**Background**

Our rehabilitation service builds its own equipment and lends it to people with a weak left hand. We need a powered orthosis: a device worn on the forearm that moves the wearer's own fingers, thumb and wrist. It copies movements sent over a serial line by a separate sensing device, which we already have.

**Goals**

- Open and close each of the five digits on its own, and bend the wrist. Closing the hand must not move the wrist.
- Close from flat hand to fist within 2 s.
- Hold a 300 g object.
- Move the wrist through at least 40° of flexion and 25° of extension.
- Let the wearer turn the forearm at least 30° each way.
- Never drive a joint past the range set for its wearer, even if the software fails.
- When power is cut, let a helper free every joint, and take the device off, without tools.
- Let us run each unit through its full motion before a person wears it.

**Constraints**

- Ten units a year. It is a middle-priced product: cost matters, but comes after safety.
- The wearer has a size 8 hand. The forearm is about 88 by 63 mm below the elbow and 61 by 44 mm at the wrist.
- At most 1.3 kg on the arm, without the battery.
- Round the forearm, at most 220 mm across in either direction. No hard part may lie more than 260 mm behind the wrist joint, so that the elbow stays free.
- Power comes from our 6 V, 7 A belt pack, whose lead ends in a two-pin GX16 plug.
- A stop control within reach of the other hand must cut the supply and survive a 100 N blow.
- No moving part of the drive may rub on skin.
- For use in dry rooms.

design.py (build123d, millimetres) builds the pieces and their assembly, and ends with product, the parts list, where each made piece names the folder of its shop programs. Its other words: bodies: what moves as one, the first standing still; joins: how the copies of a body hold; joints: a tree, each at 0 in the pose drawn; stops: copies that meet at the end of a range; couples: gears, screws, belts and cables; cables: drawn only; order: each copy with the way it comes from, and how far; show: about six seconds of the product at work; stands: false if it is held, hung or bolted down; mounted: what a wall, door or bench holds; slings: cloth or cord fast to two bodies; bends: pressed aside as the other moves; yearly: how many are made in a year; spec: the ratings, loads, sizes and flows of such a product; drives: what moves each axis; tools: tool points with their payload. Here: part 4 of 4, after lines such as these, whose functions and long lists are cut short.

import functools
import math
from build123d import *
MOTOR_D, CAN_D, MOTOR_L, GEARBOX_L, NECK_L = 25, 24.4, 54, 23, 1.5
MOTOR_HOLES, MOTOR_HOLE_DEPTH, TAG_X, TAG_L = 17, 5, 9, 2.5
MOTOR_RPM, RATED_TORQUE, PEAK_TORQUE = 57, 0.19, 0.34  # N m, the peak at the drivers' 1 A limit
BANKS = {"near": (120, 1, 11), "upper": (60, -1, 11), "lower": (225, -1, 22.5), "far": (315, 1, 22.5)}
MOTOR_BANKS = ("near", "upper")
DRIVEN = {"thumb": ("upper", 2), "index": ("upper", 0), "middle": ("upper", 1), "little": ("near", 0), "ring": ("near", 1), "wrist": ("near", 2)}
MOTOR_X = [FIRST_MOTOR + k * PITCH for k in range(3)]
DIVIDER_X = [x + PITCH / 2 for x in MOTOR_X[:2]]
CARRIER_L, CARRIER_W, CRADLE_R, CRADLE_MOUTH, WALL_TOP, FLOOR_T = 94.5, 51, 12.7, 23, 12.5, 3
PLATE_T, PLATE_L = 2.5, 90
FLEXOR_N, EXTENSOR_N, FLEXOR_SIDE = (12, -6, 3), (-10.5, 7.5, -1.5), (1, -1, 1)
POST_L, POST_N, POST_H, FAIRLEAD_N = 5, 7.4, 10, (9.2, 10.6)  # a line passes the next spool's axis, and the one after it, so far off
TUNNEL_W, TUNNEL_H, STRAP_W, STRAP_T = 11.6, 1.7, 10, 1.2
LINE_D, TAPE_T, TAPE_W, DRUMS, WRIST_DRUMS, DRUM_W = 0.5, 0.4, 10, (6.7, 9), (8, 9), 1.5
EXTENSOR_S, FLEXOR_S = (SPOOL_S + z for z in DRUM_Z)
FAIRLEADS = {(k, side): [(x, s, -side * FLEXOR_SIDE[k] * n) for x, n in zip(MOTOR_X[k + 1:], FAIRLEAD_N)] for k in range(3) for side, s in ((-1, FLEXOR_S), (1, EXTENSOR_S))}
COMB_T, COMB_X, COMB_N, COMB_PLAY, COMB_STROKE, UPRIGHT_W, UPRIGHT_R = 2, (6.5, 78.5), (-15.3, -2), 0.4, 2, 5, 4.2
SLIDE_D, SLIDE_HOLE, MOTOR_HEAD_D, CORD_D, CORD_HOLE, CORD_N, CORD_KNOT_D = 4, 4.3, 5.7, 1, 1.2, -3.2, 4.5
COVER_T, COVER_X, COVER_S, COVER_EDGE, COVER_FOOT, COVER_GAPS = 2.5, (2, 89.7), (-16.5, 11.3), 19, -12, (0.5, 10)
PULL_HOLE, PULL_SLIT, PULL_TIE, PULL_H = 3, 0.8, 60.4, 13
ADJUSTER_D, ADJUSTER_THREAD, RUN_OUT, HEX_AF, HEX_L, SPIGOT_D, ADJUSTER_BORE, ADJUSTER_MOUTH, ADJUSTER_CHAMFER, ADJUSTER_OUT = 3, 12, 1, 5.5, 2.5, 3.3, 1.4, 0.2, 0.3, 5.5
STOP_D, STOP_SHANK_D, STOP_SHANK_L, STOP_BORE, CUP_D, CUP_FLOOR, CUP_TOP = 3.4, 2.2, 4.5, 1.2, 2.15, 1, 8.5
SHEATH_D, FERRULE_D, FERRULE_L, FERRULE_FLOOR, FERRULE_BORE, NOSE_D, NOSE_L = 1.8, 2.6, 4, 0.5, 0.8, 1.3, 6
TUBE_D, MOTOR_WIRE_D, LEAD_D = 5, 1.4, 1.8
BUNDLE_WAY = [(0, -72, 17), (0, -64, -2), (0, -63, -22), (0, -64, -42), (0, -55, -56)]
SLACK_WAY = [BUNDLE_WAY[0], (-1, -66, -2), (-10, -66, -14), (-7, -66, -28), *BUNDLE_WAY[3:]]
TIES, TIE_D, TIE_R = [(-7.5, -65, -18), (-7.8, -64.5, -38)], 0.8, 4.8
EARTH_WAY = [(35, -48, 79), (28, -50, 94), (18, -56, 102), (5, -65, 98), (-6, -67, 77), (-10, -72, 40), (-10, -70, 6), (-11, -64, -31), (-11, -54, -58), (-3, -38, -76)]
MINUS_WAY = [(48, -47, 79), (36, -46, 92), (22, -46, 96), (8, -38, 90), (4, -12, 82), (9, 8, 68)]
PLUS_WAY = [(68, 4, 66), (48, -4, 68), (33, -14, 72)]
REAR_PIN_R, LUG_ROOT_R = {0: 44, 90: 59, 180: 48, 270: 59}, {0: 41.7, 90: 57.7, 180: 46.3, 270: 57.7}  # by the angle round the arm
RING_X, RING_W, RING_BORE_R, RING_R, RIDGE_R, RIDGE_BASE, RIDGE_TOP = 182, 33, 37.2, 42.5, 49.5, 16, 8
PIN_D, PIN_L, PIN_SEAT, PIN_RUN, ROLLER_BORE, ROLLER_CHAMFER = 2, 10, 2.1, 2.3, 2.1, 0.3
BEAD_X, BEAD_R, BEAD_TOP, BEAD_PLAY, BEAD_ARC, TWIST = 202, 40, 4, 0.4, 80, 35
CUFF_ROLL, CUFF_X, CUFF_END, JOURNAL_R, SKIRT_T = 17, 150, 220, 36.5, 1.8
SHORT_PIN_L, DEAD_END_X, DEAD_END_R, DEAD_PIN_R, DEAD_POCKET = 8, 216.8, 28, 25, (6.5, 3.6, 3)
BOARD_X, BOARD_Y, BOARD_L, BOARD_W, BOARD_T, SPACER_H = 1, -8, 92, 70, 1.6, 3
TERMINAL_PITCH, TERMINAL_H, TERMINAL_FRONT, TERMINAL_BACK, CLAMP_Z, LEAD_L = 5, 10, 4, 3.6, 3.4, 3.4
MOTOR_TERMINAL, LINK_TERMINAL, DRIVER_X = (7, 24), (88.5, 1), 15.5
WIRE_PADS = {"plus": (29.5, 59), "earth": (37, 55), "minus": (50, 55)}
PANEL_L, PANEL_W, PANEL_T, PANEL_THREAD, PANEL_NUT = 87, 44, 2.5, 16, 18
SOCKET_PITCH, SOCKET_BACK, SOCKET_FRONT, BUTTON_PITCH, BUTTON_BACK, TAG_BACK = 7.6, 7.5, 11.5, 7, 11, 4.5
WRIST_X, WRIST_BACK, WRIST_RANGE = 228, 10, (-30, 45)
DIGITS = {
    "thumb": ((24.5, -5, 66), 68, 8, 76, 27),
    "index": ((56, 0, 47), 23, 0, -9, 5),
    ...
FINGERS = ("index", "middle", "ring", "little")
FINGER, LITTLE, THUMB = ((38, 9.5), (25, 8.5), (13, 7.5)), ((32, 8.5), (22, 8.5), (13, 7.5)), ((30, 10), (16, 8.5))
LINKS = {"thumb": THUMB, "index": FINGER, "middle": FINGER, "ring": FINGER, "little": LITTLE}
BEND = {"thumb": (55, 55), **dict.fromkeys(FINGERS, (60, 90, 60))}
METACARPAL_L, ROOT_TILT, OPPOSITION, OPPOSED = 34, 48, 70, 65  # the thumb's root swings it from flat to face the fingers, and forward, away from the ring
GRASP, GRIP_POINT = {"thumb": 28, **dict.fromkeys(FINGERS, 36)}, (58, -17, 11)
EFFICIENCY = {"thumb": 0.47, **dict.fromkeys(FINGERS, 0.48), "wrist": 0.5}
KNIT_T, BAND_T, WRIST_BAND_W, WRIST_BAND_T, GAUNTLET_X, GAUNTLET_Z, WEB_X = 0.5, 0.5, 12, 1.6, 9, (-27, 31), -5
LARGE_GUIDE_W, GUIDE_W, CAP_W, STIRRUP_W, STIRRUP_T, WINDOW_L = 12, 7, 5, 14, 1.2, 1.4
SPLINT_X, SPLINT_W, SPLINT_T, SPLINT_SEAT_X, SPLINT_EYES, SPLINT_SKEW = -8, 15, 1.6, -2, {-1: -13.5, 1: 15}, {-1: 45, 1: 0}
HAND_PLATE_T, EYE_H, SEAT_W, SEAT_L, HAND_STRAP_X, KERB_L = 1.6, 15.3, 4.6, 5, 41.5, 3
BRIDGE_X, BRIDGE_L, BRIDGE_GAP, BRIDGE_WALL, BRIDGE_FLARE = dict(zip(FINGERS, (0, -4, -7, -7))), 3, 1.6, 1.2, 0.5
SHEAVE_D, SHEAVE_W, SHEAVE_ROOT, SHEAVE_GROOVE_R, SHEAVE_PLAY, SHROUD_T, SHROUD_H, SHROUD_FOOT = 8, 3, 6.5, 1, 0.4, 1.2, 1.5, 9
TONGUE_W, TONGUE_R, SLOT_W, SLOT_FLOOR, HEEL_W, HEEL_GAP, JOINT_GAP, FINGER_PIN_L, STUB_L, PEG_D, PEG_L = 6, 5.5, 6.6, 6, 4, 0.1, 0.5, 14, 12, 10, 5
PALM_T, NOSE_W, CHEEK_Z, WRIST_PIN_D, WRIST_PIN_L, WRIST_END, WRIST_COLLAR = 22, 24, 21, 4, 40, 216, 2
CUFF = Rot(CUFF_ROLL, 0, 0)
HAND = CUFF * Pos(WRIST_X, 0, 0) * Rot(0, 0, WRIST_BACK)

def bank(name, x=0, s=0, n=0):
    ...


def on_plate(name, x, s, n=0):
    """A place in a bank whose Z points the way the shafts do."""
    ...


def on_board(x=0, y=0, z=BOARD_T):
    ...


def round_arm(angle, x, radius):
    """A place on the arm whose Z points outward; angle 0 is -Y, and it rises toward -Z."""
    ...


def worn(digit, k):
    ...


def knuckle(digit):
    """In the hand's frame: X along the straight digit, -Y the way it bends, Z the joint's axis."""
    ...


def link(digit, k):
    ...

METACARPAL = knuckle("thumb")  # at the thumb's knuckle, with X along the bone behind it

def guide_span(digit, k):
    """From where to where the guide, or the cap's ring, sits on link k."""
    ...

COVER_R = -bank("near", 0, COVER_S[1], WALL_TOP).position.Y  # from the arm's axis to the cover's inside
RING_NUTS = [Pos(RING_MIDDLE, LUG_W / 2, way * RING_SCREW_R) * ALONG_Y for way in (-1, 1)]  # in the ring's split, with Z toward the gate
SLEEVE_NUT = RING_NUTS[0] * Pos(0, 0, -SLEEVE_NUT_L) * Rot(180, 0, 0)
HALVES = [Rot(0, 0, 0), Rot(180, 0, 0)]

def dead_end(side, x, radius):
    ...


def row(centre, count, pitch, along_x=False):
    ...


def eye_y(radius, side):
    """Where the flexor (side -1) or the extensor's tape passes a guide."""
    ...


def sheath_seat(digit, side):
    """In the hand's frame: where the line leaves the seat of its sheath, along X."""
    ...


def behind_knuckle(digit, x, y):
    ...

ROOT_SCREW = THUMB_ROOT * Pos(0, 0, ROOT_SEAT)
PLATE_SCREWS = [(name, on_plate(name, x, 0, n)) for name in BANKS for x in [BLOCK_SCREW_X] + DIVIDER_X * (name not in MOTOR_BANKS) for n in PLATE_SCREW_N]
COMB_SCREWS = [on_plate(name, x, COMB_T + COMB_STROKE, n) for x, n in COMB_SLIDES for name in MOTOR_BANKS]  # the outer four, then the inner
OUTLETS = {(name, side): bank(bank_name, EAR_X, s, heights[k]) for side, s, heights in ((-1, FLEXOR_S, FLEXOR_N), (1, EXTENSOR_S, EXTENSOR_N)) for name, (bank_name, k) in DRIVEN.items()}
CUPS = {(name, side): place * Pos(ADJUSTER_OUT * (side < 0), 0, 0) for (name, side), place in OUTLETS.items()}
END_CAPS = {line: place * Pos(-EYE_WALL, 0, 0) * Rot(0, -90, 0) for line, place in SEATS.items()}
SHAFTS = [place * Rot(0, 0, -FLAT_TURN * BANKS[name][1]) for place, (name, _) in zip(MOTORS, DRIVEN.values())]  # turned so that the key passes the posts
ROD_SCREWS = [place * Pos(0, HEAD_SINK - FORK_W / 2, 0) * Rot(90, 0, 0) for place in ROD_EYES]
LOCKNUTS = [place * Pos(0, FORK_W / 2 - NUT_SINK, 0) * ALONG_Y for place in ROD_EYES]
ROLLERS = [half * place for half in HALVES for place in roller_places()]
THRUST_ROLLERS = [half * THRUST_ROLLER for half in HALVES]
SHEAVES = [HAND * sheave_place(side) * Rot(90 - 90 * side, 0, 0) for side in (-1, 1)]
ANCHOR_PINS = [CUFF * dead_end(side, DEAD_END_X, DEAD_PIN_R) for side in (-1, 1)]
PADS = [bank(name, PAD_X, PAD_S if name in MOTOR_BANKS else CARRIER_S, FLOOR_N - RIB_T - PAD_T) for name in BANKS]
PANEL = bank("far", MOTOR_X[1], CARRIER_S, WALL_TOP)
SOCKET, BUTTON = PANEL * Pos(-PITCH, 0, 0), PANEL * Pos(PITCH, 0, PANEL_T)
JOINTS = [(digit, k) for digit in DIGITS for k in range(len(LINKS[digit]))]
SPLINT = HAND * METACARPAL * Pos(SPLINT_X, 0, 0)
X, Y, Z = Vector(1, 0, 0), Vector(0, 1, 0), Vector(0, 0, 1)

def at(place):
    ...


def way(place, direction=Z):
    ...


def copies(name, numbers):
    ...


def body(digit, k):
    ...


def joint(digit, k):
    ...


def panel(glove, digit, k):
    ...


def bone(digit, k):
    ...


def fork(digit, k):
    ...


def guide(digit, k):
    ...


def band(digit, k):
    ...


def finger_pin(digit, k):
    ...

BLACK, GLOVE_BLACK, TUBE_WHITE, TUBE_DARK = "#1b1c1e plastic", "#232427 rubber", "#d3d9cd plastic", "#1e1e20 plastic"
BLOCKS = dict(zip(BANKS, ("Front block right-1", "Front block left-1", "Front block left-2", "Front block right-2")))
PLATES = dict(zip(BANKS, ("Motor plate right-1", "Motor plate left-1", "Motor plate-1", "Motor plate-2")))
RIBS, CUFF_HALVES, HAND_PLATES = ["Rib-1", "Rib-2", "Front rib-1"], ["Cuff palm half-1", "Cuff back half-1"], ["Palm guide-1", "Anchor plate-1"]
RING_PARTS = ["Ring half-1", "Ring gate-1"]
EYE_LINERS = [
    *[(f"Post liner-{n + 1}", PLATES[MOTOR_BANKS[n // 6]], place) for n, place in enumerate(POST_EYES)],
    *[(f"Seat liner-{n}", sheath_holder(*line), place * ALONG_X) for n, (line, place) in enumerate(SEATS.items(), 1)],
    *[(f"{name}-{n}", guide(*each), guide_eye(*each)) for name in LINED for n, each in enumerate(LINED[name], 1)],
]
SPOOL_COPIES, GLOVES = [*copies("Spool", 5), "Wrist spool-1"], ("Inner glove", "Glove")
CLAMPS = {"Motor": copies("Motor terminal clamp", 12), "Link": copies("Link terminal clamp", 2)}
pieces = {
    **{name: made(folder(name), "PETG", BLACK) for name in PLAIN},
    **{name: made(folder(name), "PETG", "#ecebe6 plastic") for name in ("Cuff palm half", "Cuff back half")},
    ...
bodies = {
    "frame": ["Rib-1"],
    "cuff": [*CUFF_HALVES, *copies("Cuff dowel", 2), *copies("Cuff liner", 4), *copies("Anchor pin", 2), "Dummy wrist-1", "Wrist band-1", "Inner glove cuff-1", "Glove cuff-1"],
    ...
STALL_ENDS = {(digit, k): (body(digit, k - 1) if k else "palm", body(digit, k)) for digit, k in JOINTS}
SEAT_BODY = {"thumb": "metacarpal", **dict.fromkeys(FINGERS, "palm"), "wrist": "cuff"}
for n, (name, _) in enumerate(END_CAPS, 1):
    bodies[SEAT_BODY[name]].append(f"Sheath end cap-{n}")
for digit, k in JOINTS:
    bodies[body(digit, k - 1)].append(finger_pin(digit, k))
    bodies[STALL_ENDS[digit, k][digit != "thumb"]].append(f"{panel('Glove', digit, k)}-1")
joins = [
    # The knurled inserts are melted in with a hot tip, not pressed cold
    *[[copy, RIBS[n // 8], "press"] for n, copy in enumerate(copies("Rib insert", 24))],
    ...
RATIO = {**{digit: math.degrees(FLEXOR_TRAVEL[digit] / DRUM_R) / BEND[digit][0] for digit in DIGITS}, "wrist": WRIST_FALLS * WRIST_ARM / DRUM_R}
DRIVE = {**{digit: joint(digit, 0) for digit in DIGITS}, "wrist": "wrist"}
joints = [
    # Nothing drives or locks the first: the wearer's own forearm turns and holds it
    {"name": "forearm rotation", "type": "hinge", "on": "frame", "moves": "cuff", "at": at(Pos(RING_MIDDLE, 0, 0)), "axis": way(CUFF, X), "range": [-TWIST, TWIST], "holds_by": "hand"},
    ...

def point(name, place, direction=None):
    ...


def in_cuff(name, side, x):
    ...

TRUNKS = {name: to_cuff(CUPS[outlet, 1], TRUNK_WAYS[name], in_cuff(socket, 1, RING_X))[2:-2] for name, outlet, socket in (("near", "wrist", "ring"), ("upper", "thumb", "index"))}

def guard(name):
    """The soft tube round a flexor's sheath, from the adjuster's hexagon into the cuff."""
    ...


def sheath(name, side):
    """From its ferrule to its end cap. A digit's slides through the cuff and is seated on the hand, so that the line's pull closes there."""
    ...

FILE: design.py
def along_digit(digit, side):
    """From the sheath's seat through the guides to the cap. The extensor lies on each joint, and the flexor spans it."""
    points = [point(SEAT_BODY[digit], HAND * sheath_seat(digit, side), X)]
    if side > 0 and digit != "thumb":
        points += [point("palm", HAND * behind_knuckle(digit, BRIDGE_X[digit] + end * BRIDGE_L, PALM_T / 2 + KNIT_T + HAND_PLATE_T + STRAP_T + TAPE_T / 2), X) for end in (-1, 1)]
    for k, (_, radius) in enumerate(LINKS[digit]):
        here = HAND * link(digit, k)
        if side > 0 and (k or digit == "thumb" or BRIDGE_X[digit] < -2 * BRIDGE_L):  # a bridge close to the knuckle carries the tape over it
            bent = worn(digit, k)
            points += [point(body(digit, k), here * Rot(0, 0, bent / 2) * Pos(0, eye_y(LINKS[digit][max(k - 1, 0)][1] + TAPE_T, side) / math.cos(math.radians(bent / 2)), 0), X)]
        points += [point(body(digit, k), here * Pos(x, eye_y(radius, side), 0), X) for x in guide_span(digit, k)]
    return points


def tendon(name, side):
    """side -1: the flexor, along the palm; 1: the extensor, from the other side of the spool to the back of the hand."""
    bank_name, k = DRIVEN[name]
    drum = (WRIST_DRUMS if name == "wrist" else DRUMS)[side < 0]
    line = [
        point(f"{name} spool", bank(bank_name, MOTOR_X[k], FLEXOR_S if side < 0 else EXTENSOR_S, -side * FLEXOR_SIDE[k] * (drum + LINE_D) / 2)),
        *[point("frame", bank(bank_name, x + end * POST_L / 2, s, n), X) for x, s, n in FAIRLEADS[k, side] for end in (-1, 1)],
        point("frame", CUPS[name, side] * Pos(-ADJUSTER_THREAD if side < 0 else -STOP_SHANK_L, 0, 0), X),
        *sheath(name, side),
    ]
    if name != "wrist":
        return line + along_digit(name, side)[:None if side < 0 else 1]
    line += [point("cuff", in_cuff(name, side, CUFF_END), X)]
    line += [point("palm", SHEAVES[side > 0] * Rot(0, 0, -angle) * Pos(0, (SHEAVE_ROOT + LINE_D) / 2, 0), X) for angle in (10, 100, 190)]
    return line + [point("cuff", CUFF * dead_end(side, x, DEAD_END_R), -X) for x in (CUFF_END, DEAD_END_X + PIN_D / 2)]


def motor_wire(n):
    """From the terminal round the elbow end to tag n of the motors. A motor that winds its flexor in anticlockwise has its pair crossed."""
    name, lane, side = MOTOR_BANKS[n // 6], n % 6, n % 2 * 2 - 1
    clockwise = FLEXOR_SIDE[lane // 2] == BANKS[name][1]
    x, y = MOTOR_X[lane // 2] + side * TAG_X, row(MOTOR_TERMINAL, 12, TERMINAL_PITCH)[n if clockwise else n - side][1]
    back, out, rear = -4.5 - 1.5 * (lane % 3), 1.5 * (lane // 3), -PLATE_T - MOTOR_L - TAG_L
    wire = [point("frame", on_board(MOTOR_TERMINAL[0] + dx, y, BOARD_T + CLAMP_Z), -X) for dx in (1, -TERMINAL_FRONT)]
    if name == "near":
        wire += [point("frame", on_board(back, y - 9, BOARD_T + out), -Y)]
        wire += [point("frame", Pos(back, -out, 0) * Pos(spot)) for spot in (SLACK_WAY if lane == 5 else BUNDLE_WAY)]
    else:
        wire += [point("frame", on_board(back, y + 9, out), Y)]
    level = 1.5 * lane - 1
    wire += [point("frame", bank(name, back, rear + 2, level + 2), -BANKS[name][1] * Y)] * (name == "near" or lane < 4)
    return wire + [point("frame", bank(name, spot, rear - 3.5, level), X) for spot in sorted({min(x - 8, 2), x - 8})] + [point("frame", bank(name, x, rear + 0.5, 0), BANKS[name][1] * Y)]


def behind_panel(place, x, depth):
    """From a solder tag down into the cradle and out at its open end."""
    tag = place * Pos(x, 0, -depth - TAG_BACK)
    return [point("frame", tag, -Z), point("frame", tag * Pos(0, -6, -6), -Y), point("frame", tag * Pos(0, -CARRIER_W / 2, -6), -Y)]


def backward(points):
    return [[name, spot, *([[-v for v in rest[0]]] if rest else [])] for name, spot, *rest in reversed(points)]


def through(spots):
    return [point("frame", Pos(spot)) for spot in spots]


def solder_pad(name, z, direction):
    return [point("frame", on_board(*WIRE_PADS[name], z), direction)]


# Supply: 6 V, 7 A from the belt pack to the GX16 socket, through the stop button (10 A, opens all supply) and the board's 7 A fuse.
#   6 V rail: six DRV8231A bridges, 6 A at most. Each chops its motor to 1 A by itself, whatever the module does: 72 N at the drum, 34 N at a digit.
#     Red leads, 0.25 mm2, two to each motor: bridges 1 to 6 drive little finger, ring finger, wrist, index, middle finger and thumb.
#     A bridge closes with plus on its second pole, and opens a digit with only 0.6 A. Each motor's marked tag lies toward the wrist, and with plus
#     there its shaft turns clockwise, seen from its end. So the pairs of ring finger, index and thumb are crossed at the terminal.
#   3.3 V rail: AMS1117 behind the choke, 0.1 A, for the module. The bridges' current outputs go to its analogue inputs.
#   The copying device's serial line comes to the two-pole terminal. The white lead earths the near motors' cans.
#   There are no brakes, encoders or fans. Each stroke ends where the line that pays out hangs on its knot, at the range set for the wearer.
#     The module homes there, and counts the ripple of the motor's current in between; its program is not part of this design.
#   To free the hand, press the stop button and pull the loop on the spool cover. To take the device off, undo the gate's two thumb screws.
cables = [
    # Tendons of braided polyethylene. Each is drawn from where it leaves the drum, without its turns and knots
    *[{"d": LINE_D, "finish": "dark grey", "through": tendon(*line)} for line in OUTLETS],
    # The release cords, of braided polyethylene, span the valley between the motor banks. Their knots lie in the motor plates, behind the combs
    *[{"d": CORD_D, "finish": "black fabric", "through": [point("frame", on_plate(name, x, s, CORD_N), sense * Z) for name, sense in zip(MOTOR_BANKS, (1, -1)) for s in (0, COMB_T, POST_H)[::sense]]} for x in DIVIDER_X],
    # The release pull is tied to the middles of both cords, and comes out through the spool cover as a loop
    {"d": CORD_D, "finish": "#a51530 fabric", "through": [
        *[point("frame", round_arm(0, DIVIDER_X[0], r), Z) for r in (PULL_TIE, COVER_R, COVER_R + COVER_T)],
        point("frame", round_arm(0, MOTOR_X[1], COVER_R + COVER_T + PULL_H), X),
        *[point("frame", round_arm(0, DIVIDER_X[1], r), -Z) for r in (COVER_R + COVER_T, COVER_R, PULL_TIE)],
    ]},
    # Over the digits each extensor goes on as a woven tape, 10 wide, which lies on the inner glove. It is drawn by its thickness
    *[{"d": TAPE_T, "finish": "black fabric", "through": along_digit(digit, 1)} for digit in DIGITS],
    # The opposition strap, hook-and-loop tape 7 wide, is sewn to the splint and closed on the hand strap. It is drawn let out, and by its thickness
    {"d": BAND_T, "finish": "black fabric", "through": [point("metacarpal", SPLINT * Pos(-GUIDE_W / 2, 0, THUMB[0][1] + KNIT_T + SPLINT_T + BAND_T / 2)),
                                                         point("palm", HAND * Pos(HAND_STRAP_X, -PALM_T / 2 - KNIT_T - HAND_PLATE_T - STRAP_T - BAND_T / 2, 5))]},
    # Each line has a sheath of its own: a flat-wire stainless coil, lined with PTFE
    *[{"d": SHEATH_D, "finish": TUBE_DARK, "through": sheath(*line)} for line in OUTLETS],
    # Silicone tubes, drawn solid, guard the sheaths and bear no load: 5 x 3 round a flexor's, 5 x 4 round a bank's three extensors', dark where it passes under the arm
    *[{"d": TUBE_D, "finish": TUBE_WHITE, "through": guard(name)} for name in DRIVEN],
    *[{"d": TUBE_D, "finish": finish, "through": part} for points in TRUNKS.values() for finish, part in ((TUBE_DARK, points[:4]), (TUBE_WHITE, points[3:]))],
    *[{"d": MOTOR_WIRE_D, "finish": "#a51530 plastic", "through": motor_wire(n)} for n in range(12)],
    # Two ties gather the near bank's leads; their heads are left off
    *[{"d": TIE_D, "finish": "black plastic", "through": [point("frame", Pos(spot) * Rot(0, 0, turn) * Pos(TIE_R, 0, 0), Y) for turn in range(0, 361, 90)]} for spot in TIES],
    {"d": LEAD_D, "finish": "white plastic", "through": solder_pad("earth", 0, Z) + through(EARTH_WAY) + [point("frame", bank("near", x, -PLATE_T - MOTOR_L - LEAD_D / 2, 9), X) for x in MOTOR_X]},
    {"d": LEAD_D, "finish": "black plastic", "through": solder_pad("minus", 0, Z) + through(MINUS_WAY) + backward(behind_panel(SOCKET, -SOCKET_PITCH / 2, SOCKET_BACK))},
    {"d": LEAD_D, "finish": "red plastic", "through": behind_panel(SOCKET, SOCKET_PITCH / 2, SOCKET_BACK) + [point("frame", bank("far", MOTOR_X[1], -64, -6), X)] + backward(behind_panel(BUTTON, -BUTTON_PITCH / 2, PANEL_T + BUTTON_BACK))},
    {"d": LEAD_D, "finish": "red plastic", "through": behind_panel(BUTTON, BUTTON_PITCH / 2, PANEL_T + BUTTON_BACK) + through(PLUS_WAY) + backward(solder_pad("plus", BOARD_T, -Z))},
]


def put(names, place, direction=Z, travel=20):
    return {"put": [names] if isinstance(names, str) else list(names), "from": way(place, direction), "travel": travel}


def group(name, steps, place, direction, travel):
    return [{"group": name, "steps": steps}, put(f"@{name}", place, direction, travel)]


def lined(host):
    """A copy, and the liners that are flared into it."""
    return [{"put": [host]}, *[put(liner_copy, place, Z, LARGE_GUIDE_W + 1) for liner_copy, owner, place in EYE_LINERS if owner == host]]


def bank_steps(n, name):
    """A carrier with its block and plate, screwed to the ribs."""
    shafts = on_plate(name, 0, 0)
    steps = [{"put": [f"Carrier-{n + 1}"]}, put(BLOCKS[name], shafts, Z, 60)]
    if name in MOTOR_BANKS:
        steps += group(f"{name} plate", [*lined(PLATES[name]), put(copies("Magnet", (2 * n, 2 * n + 1)), shafts)], bank(name), -X, 95)
    else:
        steps += [put(PLATES[name], bank(name), -X, 95)]
    steps += [put(copies("Plate screw", [k for k, (owner, _) in enumerate(PLATE_SCREWS) if owner == name]), shafts)]
    own = [8 * rib + 2 * n + side for rib in range(3) for side in range(2)]
    return group(f"{name} bank", steps, bank(name), Z, 30) + [put(copies("Rib screw", own), bank(name), Z, 35)]


def motors_of(name):
    return [n for n, (bank_name, _) in enumerate(DRIVEN.values()) if bank_name == name]


def motor_steps(name):
    own, shafts = motors_of(name), on_plate(name, 0, 0)
    return [
        *[put([f"Gearmotor-{n + 1}", f"Gearmotor shaft-{n + 1}"], shafts, -Z, 70) for n in own],
        put(copies("Motor screw", [2 * n + side for n in own for side in range(2)]), shafts, Z, 10),
        put(copies("Spool hub", own), shafts, Z, 12),
        put(copies("Set screw", own), SHAFTS[own[0]], X),
    ]


def comb_steps(n, name):
    """The spools are slid under the pins' heads, and go on their shafts with the comb."""
    own, shafts = motors_of(name), on_plate(name, 0, 0)
    steps = [{"put": [f"Release comb-{n + 1}"]}, put(copies("Headed pin", range(3 * n, 3 * n + 3)), shafts), put([SPOOL_COPIES[k] for k in own], bank(name))]
    return group(f"{name} comb", steps, shafts, Z, 12)


def rod_pin_steps(eyes):
    return [put(f"Rod screw-{n + 1}", ROD_SCREWS[n], Z, 15) for n in eyes]


def ring_steps(h, *fittings):
    steps = [{"put": [RING_PARTS[h]]}, *fittings]
    for n in range(8 * h, 8 * h + 8):
        steps += [put(f"Roller-{n + 1}", ROLLERS[n], X * (1 if n % 2 == 0 else -1), 12), put(f"Roller pin-{n + 1}", ROLLERS[n])]
    steps += [put(copy, THRUST_ROLLERS[h], -Z) for copy in (f"Thrust roller-{h + 1}", f"Thrust pin-{h + 1}")]
    return group(f"ring part {h + 1}", steps, HALVES[h], -Y, 60)


def guide_steps(host, cloth):
    """It is lined, unless it is a cap, and slid on over the knit."""
    steps = lined(host)
    return [{"group": host, "steps": steps}, {"put": [f"@{host}"], "along": cloth}] if steps[1:] else [{"put": [host], "along": cloth}]


def hand_plate_steps(n):
    steps = [*lined(HAND_PLATES[n]), put(f"Sheave-{n + 1}", SHEAVES[n], -X), put(f"Sheave pin-{n + 1}", SHEAVES[n], Z, SHORT_PIN_L)]
    return group(HAND_PLATES[n], steps, SHEAVES[n], Y, 10)


def cuff_steps(n, *fittings):
    return group(CUFF_HALVES[n], [*lined(CUFF_HALVES[n]), put(f"Anchor pin-{n + 1}", ANCHOR_PINS[n]), *fittings], CUFF * HALVES[n], -Y, 40)


def digit_steps(digit):
    """Link by link from the knuckle out."""
    return [put(name(digit, k), HAND * link(digit, k), direction) for k in range(len(LINKS[digit])) for name, direction in ((bone, X), (finger_pin, Z))]


def sheath_end_steps(n, name, side):
    """Threaded on their line, and snapped sideways into the block."""
    cup, own = CUPS[name, side], n % len(DRIVEN) + 1
    steps = [{"put": [f"Adjuster-{own}"]}, put(f"Adjuster nut-{own}", cup, -X, 12)] if side < 0 else [{"put": [f"Sheath stop-{own}"]}]
    steps += [put(f"Take-up spring-{n + 1}", cup, X, 10), put(f"Sheath ferrule-{n + 1}", cup, X, 10)]
    return group(f"sheath end {n + 1}", steps, on_plate(DRIVEN[name][0], 0, 0), Z, 6 if side < 0 else 8)


def glove_steps(glove, *ball):
    """A glove comes whole, and is gathered only to be pulled on as one"""
    stalls = [put(f"{panel(glove, *each)}-1", HAND * link(*each), X) for each in JOINTS]
    return [{"put": [f"{glove} palm-1"]}, put(f"{glove} cuff-1", HAND, -X), *ball, *stalls]


def end_cap_steps(names):
    return [put(f"Sheath end cap-{n}", place, Z, CUFF_END - RING_X if name == "wrist" else SEAT_L) for n, ((name, _), place) in enumerate(END_CAPS.items(), 1) if name in names]


order = [
    {"put": RIBS},
    *[put(copies("Rib insert", [8 * rib + 2 * n + side for rib in range(3) for side in range(2)]), bank(name)) for n, name in enumerate(BANKS)],
    *[step for n, name in enumerate(BANKS) for step in bank_steps(n, name)],
    *[step for name in MOTOR_BANKS for step in motor_steps(name)],
    *[step for n, name in enumerate(MOTOR_BANKS) for step in comb_steps(n, name)],
    *[put(f"Comb {name}-{n + 1}", COMB_SCREWS[n], Z, travel) for n in reversed(range(8)) for name, travel in (("spacer", 5), ("screw", 12))],
    *[step for n, angle in enumerate(REAR_PIN_R) for step in group(f"rod {n + 1}", [{"put": [f"Rod-{n + 1}"]}, put(copies("Locknut", (n, n + 4)), LOCKNUTS[n])], CUFF, X, 20)],
    *rod_pin_steps(range(4)),
    put([*copies("Spacer", 4), "Board rest-1"], on_board()),
    *group("board", [
        {"put": ["Board-1"]},
        put(copies("Motor driver", 6), on_board()),
        *[put([f"{name} terminal-1", *CLAMPS[name]], on_board()) for name in CLAMPS],
        put([*copies("Pin socket", 2), "Capacitor-1", "Choke-1"], on_board()),
    ], on_board(), Z, 20),
    put(copies("Board screw", 4), on_board()),
    put(["Module-1", "Module metal-1", *copies("Module header", 2)], on_board()),
    *group("panel", [
        {"put": ["Switch panel-1"]},
        put(["Supply socket-1", "Supply socket insert-1", *copies("Supply socket pin", 2)], PANEL, -Z),
        put("Panel nut-1", PANEL),
        put(["Stop button-1", "Stop button head-1"], PANEL, Z, 25),
        put("Panel nut-2", PANEL, -Z),
    ], PANEL, Z, 25),
    put(copies("Panel screw", 4), PANEL),
    *[put(f"Pad-{n + 1}", place, -Z, 5) for n, place in enumerate(PADS)],
    # The dummy's hand goes on with the cuff. A wearer's passes through the ribs into the strung inner glove, and has the cuff and the ring's gate closed behind it.
    *group("arm", [
        {"put": ["Dummy arm-1"]},
        {"put": ["Elbow sleeve-1", "Sleeve hem-1"], "along": "Dummy arm-1"},
        {"put": ["Forearm sleeve-1"], "along": "Dummy arm-1"},
    ], CUFF, -X, 170),
    {"put": copies("Strap", 2), "in_place": "threaded"},
    *group("hand", [
        {"put": ["Dummy palm-1"]},
        put("Dummy metacarpal-1", HAND * METACARPAL, X),
        put("Thumb root screw-1", HAND * ROOT_SCREW),
        *digit_steps("thumb"),
        *[step for digit in reversed(FINGERS) for step in group(f"{digit} finger", [{"put": [fork(digit, 0)]}, *digit_steps(digit)], HAND * knuckle(digit), X, PEG_L + 1)],
        put("Dummy wrist-1", HAND, -X, 30),
        put("Wrist pin-1", HAND, -Z, 45),
        {"group": "inner glove", "steps": glove_steps("Inner glove", put("Inner glove ball-1", HAND * METACARPAL, X))},
        {"put": ["@inner glove"], "along": "Dummy palm-1"},
        # Guides and plates are sewn on with the dummy as a last.
        *guide_steps("Thumb splint-1", "Inner glove ball-1"),
        *[step for each in JOINTS for step in guide_steps(guide(*each), f"{panel('Inner glove', *each)}-1")],
        *hand_plate_steps(0),
        *hand_plate_steps(1),
        *end_cap_steps(DIGITS),
        {"put": [*[band(*each) for each in JOINTS], "Thumb splint band-1", "Hand strap-1", "Wrist band-1"], "in_place": "wound"},
        *cuff_steps(1, put([*copies("Cuff dowel", 2), *copies("Cuff liner", (2, 3))], CUFF, -Y)),
        *cuff_steps(0, put(copies("Cuff liner", 2), CUFF, Y)),
        *end_cap_steps(["wrist"]),
        *ring_steps(0, put(["Ring insert-1", *copies("Ring dowel", 2)], RING_NUTS[1]), put("Sleeve nut-1", SLEEVE_NUT)),
        *ring_steps(1, put(copies("Screw keeper", 2), RING_NUTS[0], -Z)),
        put(copies("Gate screw", 2), RING_NUTS[0]),
    ], CUFF, X, 50),
    *rod_pin_steps(range(4, 8)),
    # Sheaths, tubes and tendons are threaded and knotted here, once; they stay on the inner glove between wearings.
    *[step for n, line in reversed(list(enumerate(CUPS))) for step in sheath_end_steps(n, *line)],
    put("Spool cover-1", round_arm(0, 0, 0), Z, 40),
    put(copies("Cover screw", 2), bank("near")),
    {"group": "glove", "steps": glove_steps("Glove")},
    {"put": ["@glove"], "along": "Hand strap-1"},
]


def grasp(share):
    """All digits so far from straight to their grasp."""
    return {DRIVE[digit]: round(share * GRASP[digit] - worn(digit, 0)) for digit in DIGITS}


product = {
    "name": "Forearm-mounted hand and wrist exoskeleton",
    "yearly": 10,
    "pieces": pieces,
    "bodies": bodies,
    "joins": joins,
    "joints": joints,
    "stops": [
        *[{"joint": "forearm rotation", "at": end, "between": ["Cuff palm half-1", "Ring half-1"]} for end in (-TWIST, TWIST)],
        *[{"joint": "thumb root", "at": end, "between": ["Dummy metacarpal-1", "Dummy palm-1"]} for end in (0, OPPOSITION)],
    ],
    "couples": [
        # One line bends all joints of a digit, and what it touches shares the bend among them; the fixed ratios are those of a free fist
        *[{"follows": joint(digit, k), "drive": joint(digit, 0), "ratio": BEND[digit][k] / BEND[digit][0], "cable": True} for digit, k in JOINTS if k],
        # The spools drive and the joints follow; the ratios are the means over each range
        *[{"follows": f"{name} spool", "drive": DRIVE[name], "ratio": round(RATIO[name], 2), "cable": True} for name in DRIVEN],
    ],
    "drives": [
        # A digit's torque is the sum over its coupled joints, referred to the knuckle
        {"joint": DRIVE[name], "by": [f"Gearmotor-{n}", f"Gearmotor shaft-{n}"], "rated": round(RATED_TORQUE * RATIO[name] * EFFICIENCY[name], 2),
         "peak": round(PEAK_TORQUE * RATIO[name] * EFFICIENCY[name], 2), "speed": round(6 * MOTOR_RPM / RATIO[name])} for n, name in enumerate(DRIVEN, 1)
    ],
    "tools": [{"on": "Palm guide-1", "at": at(HAND * Pos(GRIP_POINT)), "payload_kg": 0.3}],
    "slings": [
        *[[f"{glove} cuff-1", "cuff", "palm"] for glove in GLOVES],
        ["Inner glove ball-1", "palm", "metacarpal"],
        *[[f"{panel('Inner glove', digit, k)}-1", body(digit, k - 1), body(digit, k)] for digit, k in JOINTS],
        *[[f"{panel('Glove', *each)}-1", *ends] for each, ends in STALL_ENDS.items()],
    ],
    "bends": [
        *[["Glove palm-1", name(digit, 0)] for digit in DIGITS for name in (bone, guide, band)],
        *[[f"Glove {name}-1", half] for name in ("palm", "thumb base") for half in (*CUFF_HALVES, "Ring half-1")],
        *[[f"{name}-1", copy] for name in ("Glove palm", "Glove cuff", "Glove thumb base", "Inner glove cuff") for copy in ("Dummy metacarpal-1", "Thumb splint-1")],
        *[["Glove thumb base-1", copy] for copy in (finger_pin("thumb", 0), "Roller-4", "Roller pin-4")],
    ],
    "cables": cables,
    "order": order,
    "show": [
        {"move": {**grasp(0), "thumb root": OPPOSED}, "seconds": 1},
        {"move": grasp(1), "seconds": 1.2},
        {"move": {"wrist": WRIST_RANGE[1] + WRIST_BACK}, "seconds": 1.2},
        {"move": {"wrist": -12, "forearm rotation": -25}, "seconds": 1},
        {"move": {"wrist": 0, "forearm rotation": 20}, "seconds": 1},
        {"move": {**dict.fromkeys(DRIVE.values(), 0), "forearm rotation": 0, "thumb root": 0}, "seconds": 1.2},
    ],
    "stands": False,
    "mounted": ["Dummy arm-1"],  # on a test stand that is not drawn; in use the wearer carries it
    "spec": {"grams": 1495, "volts": 6, "watts": 37},
}
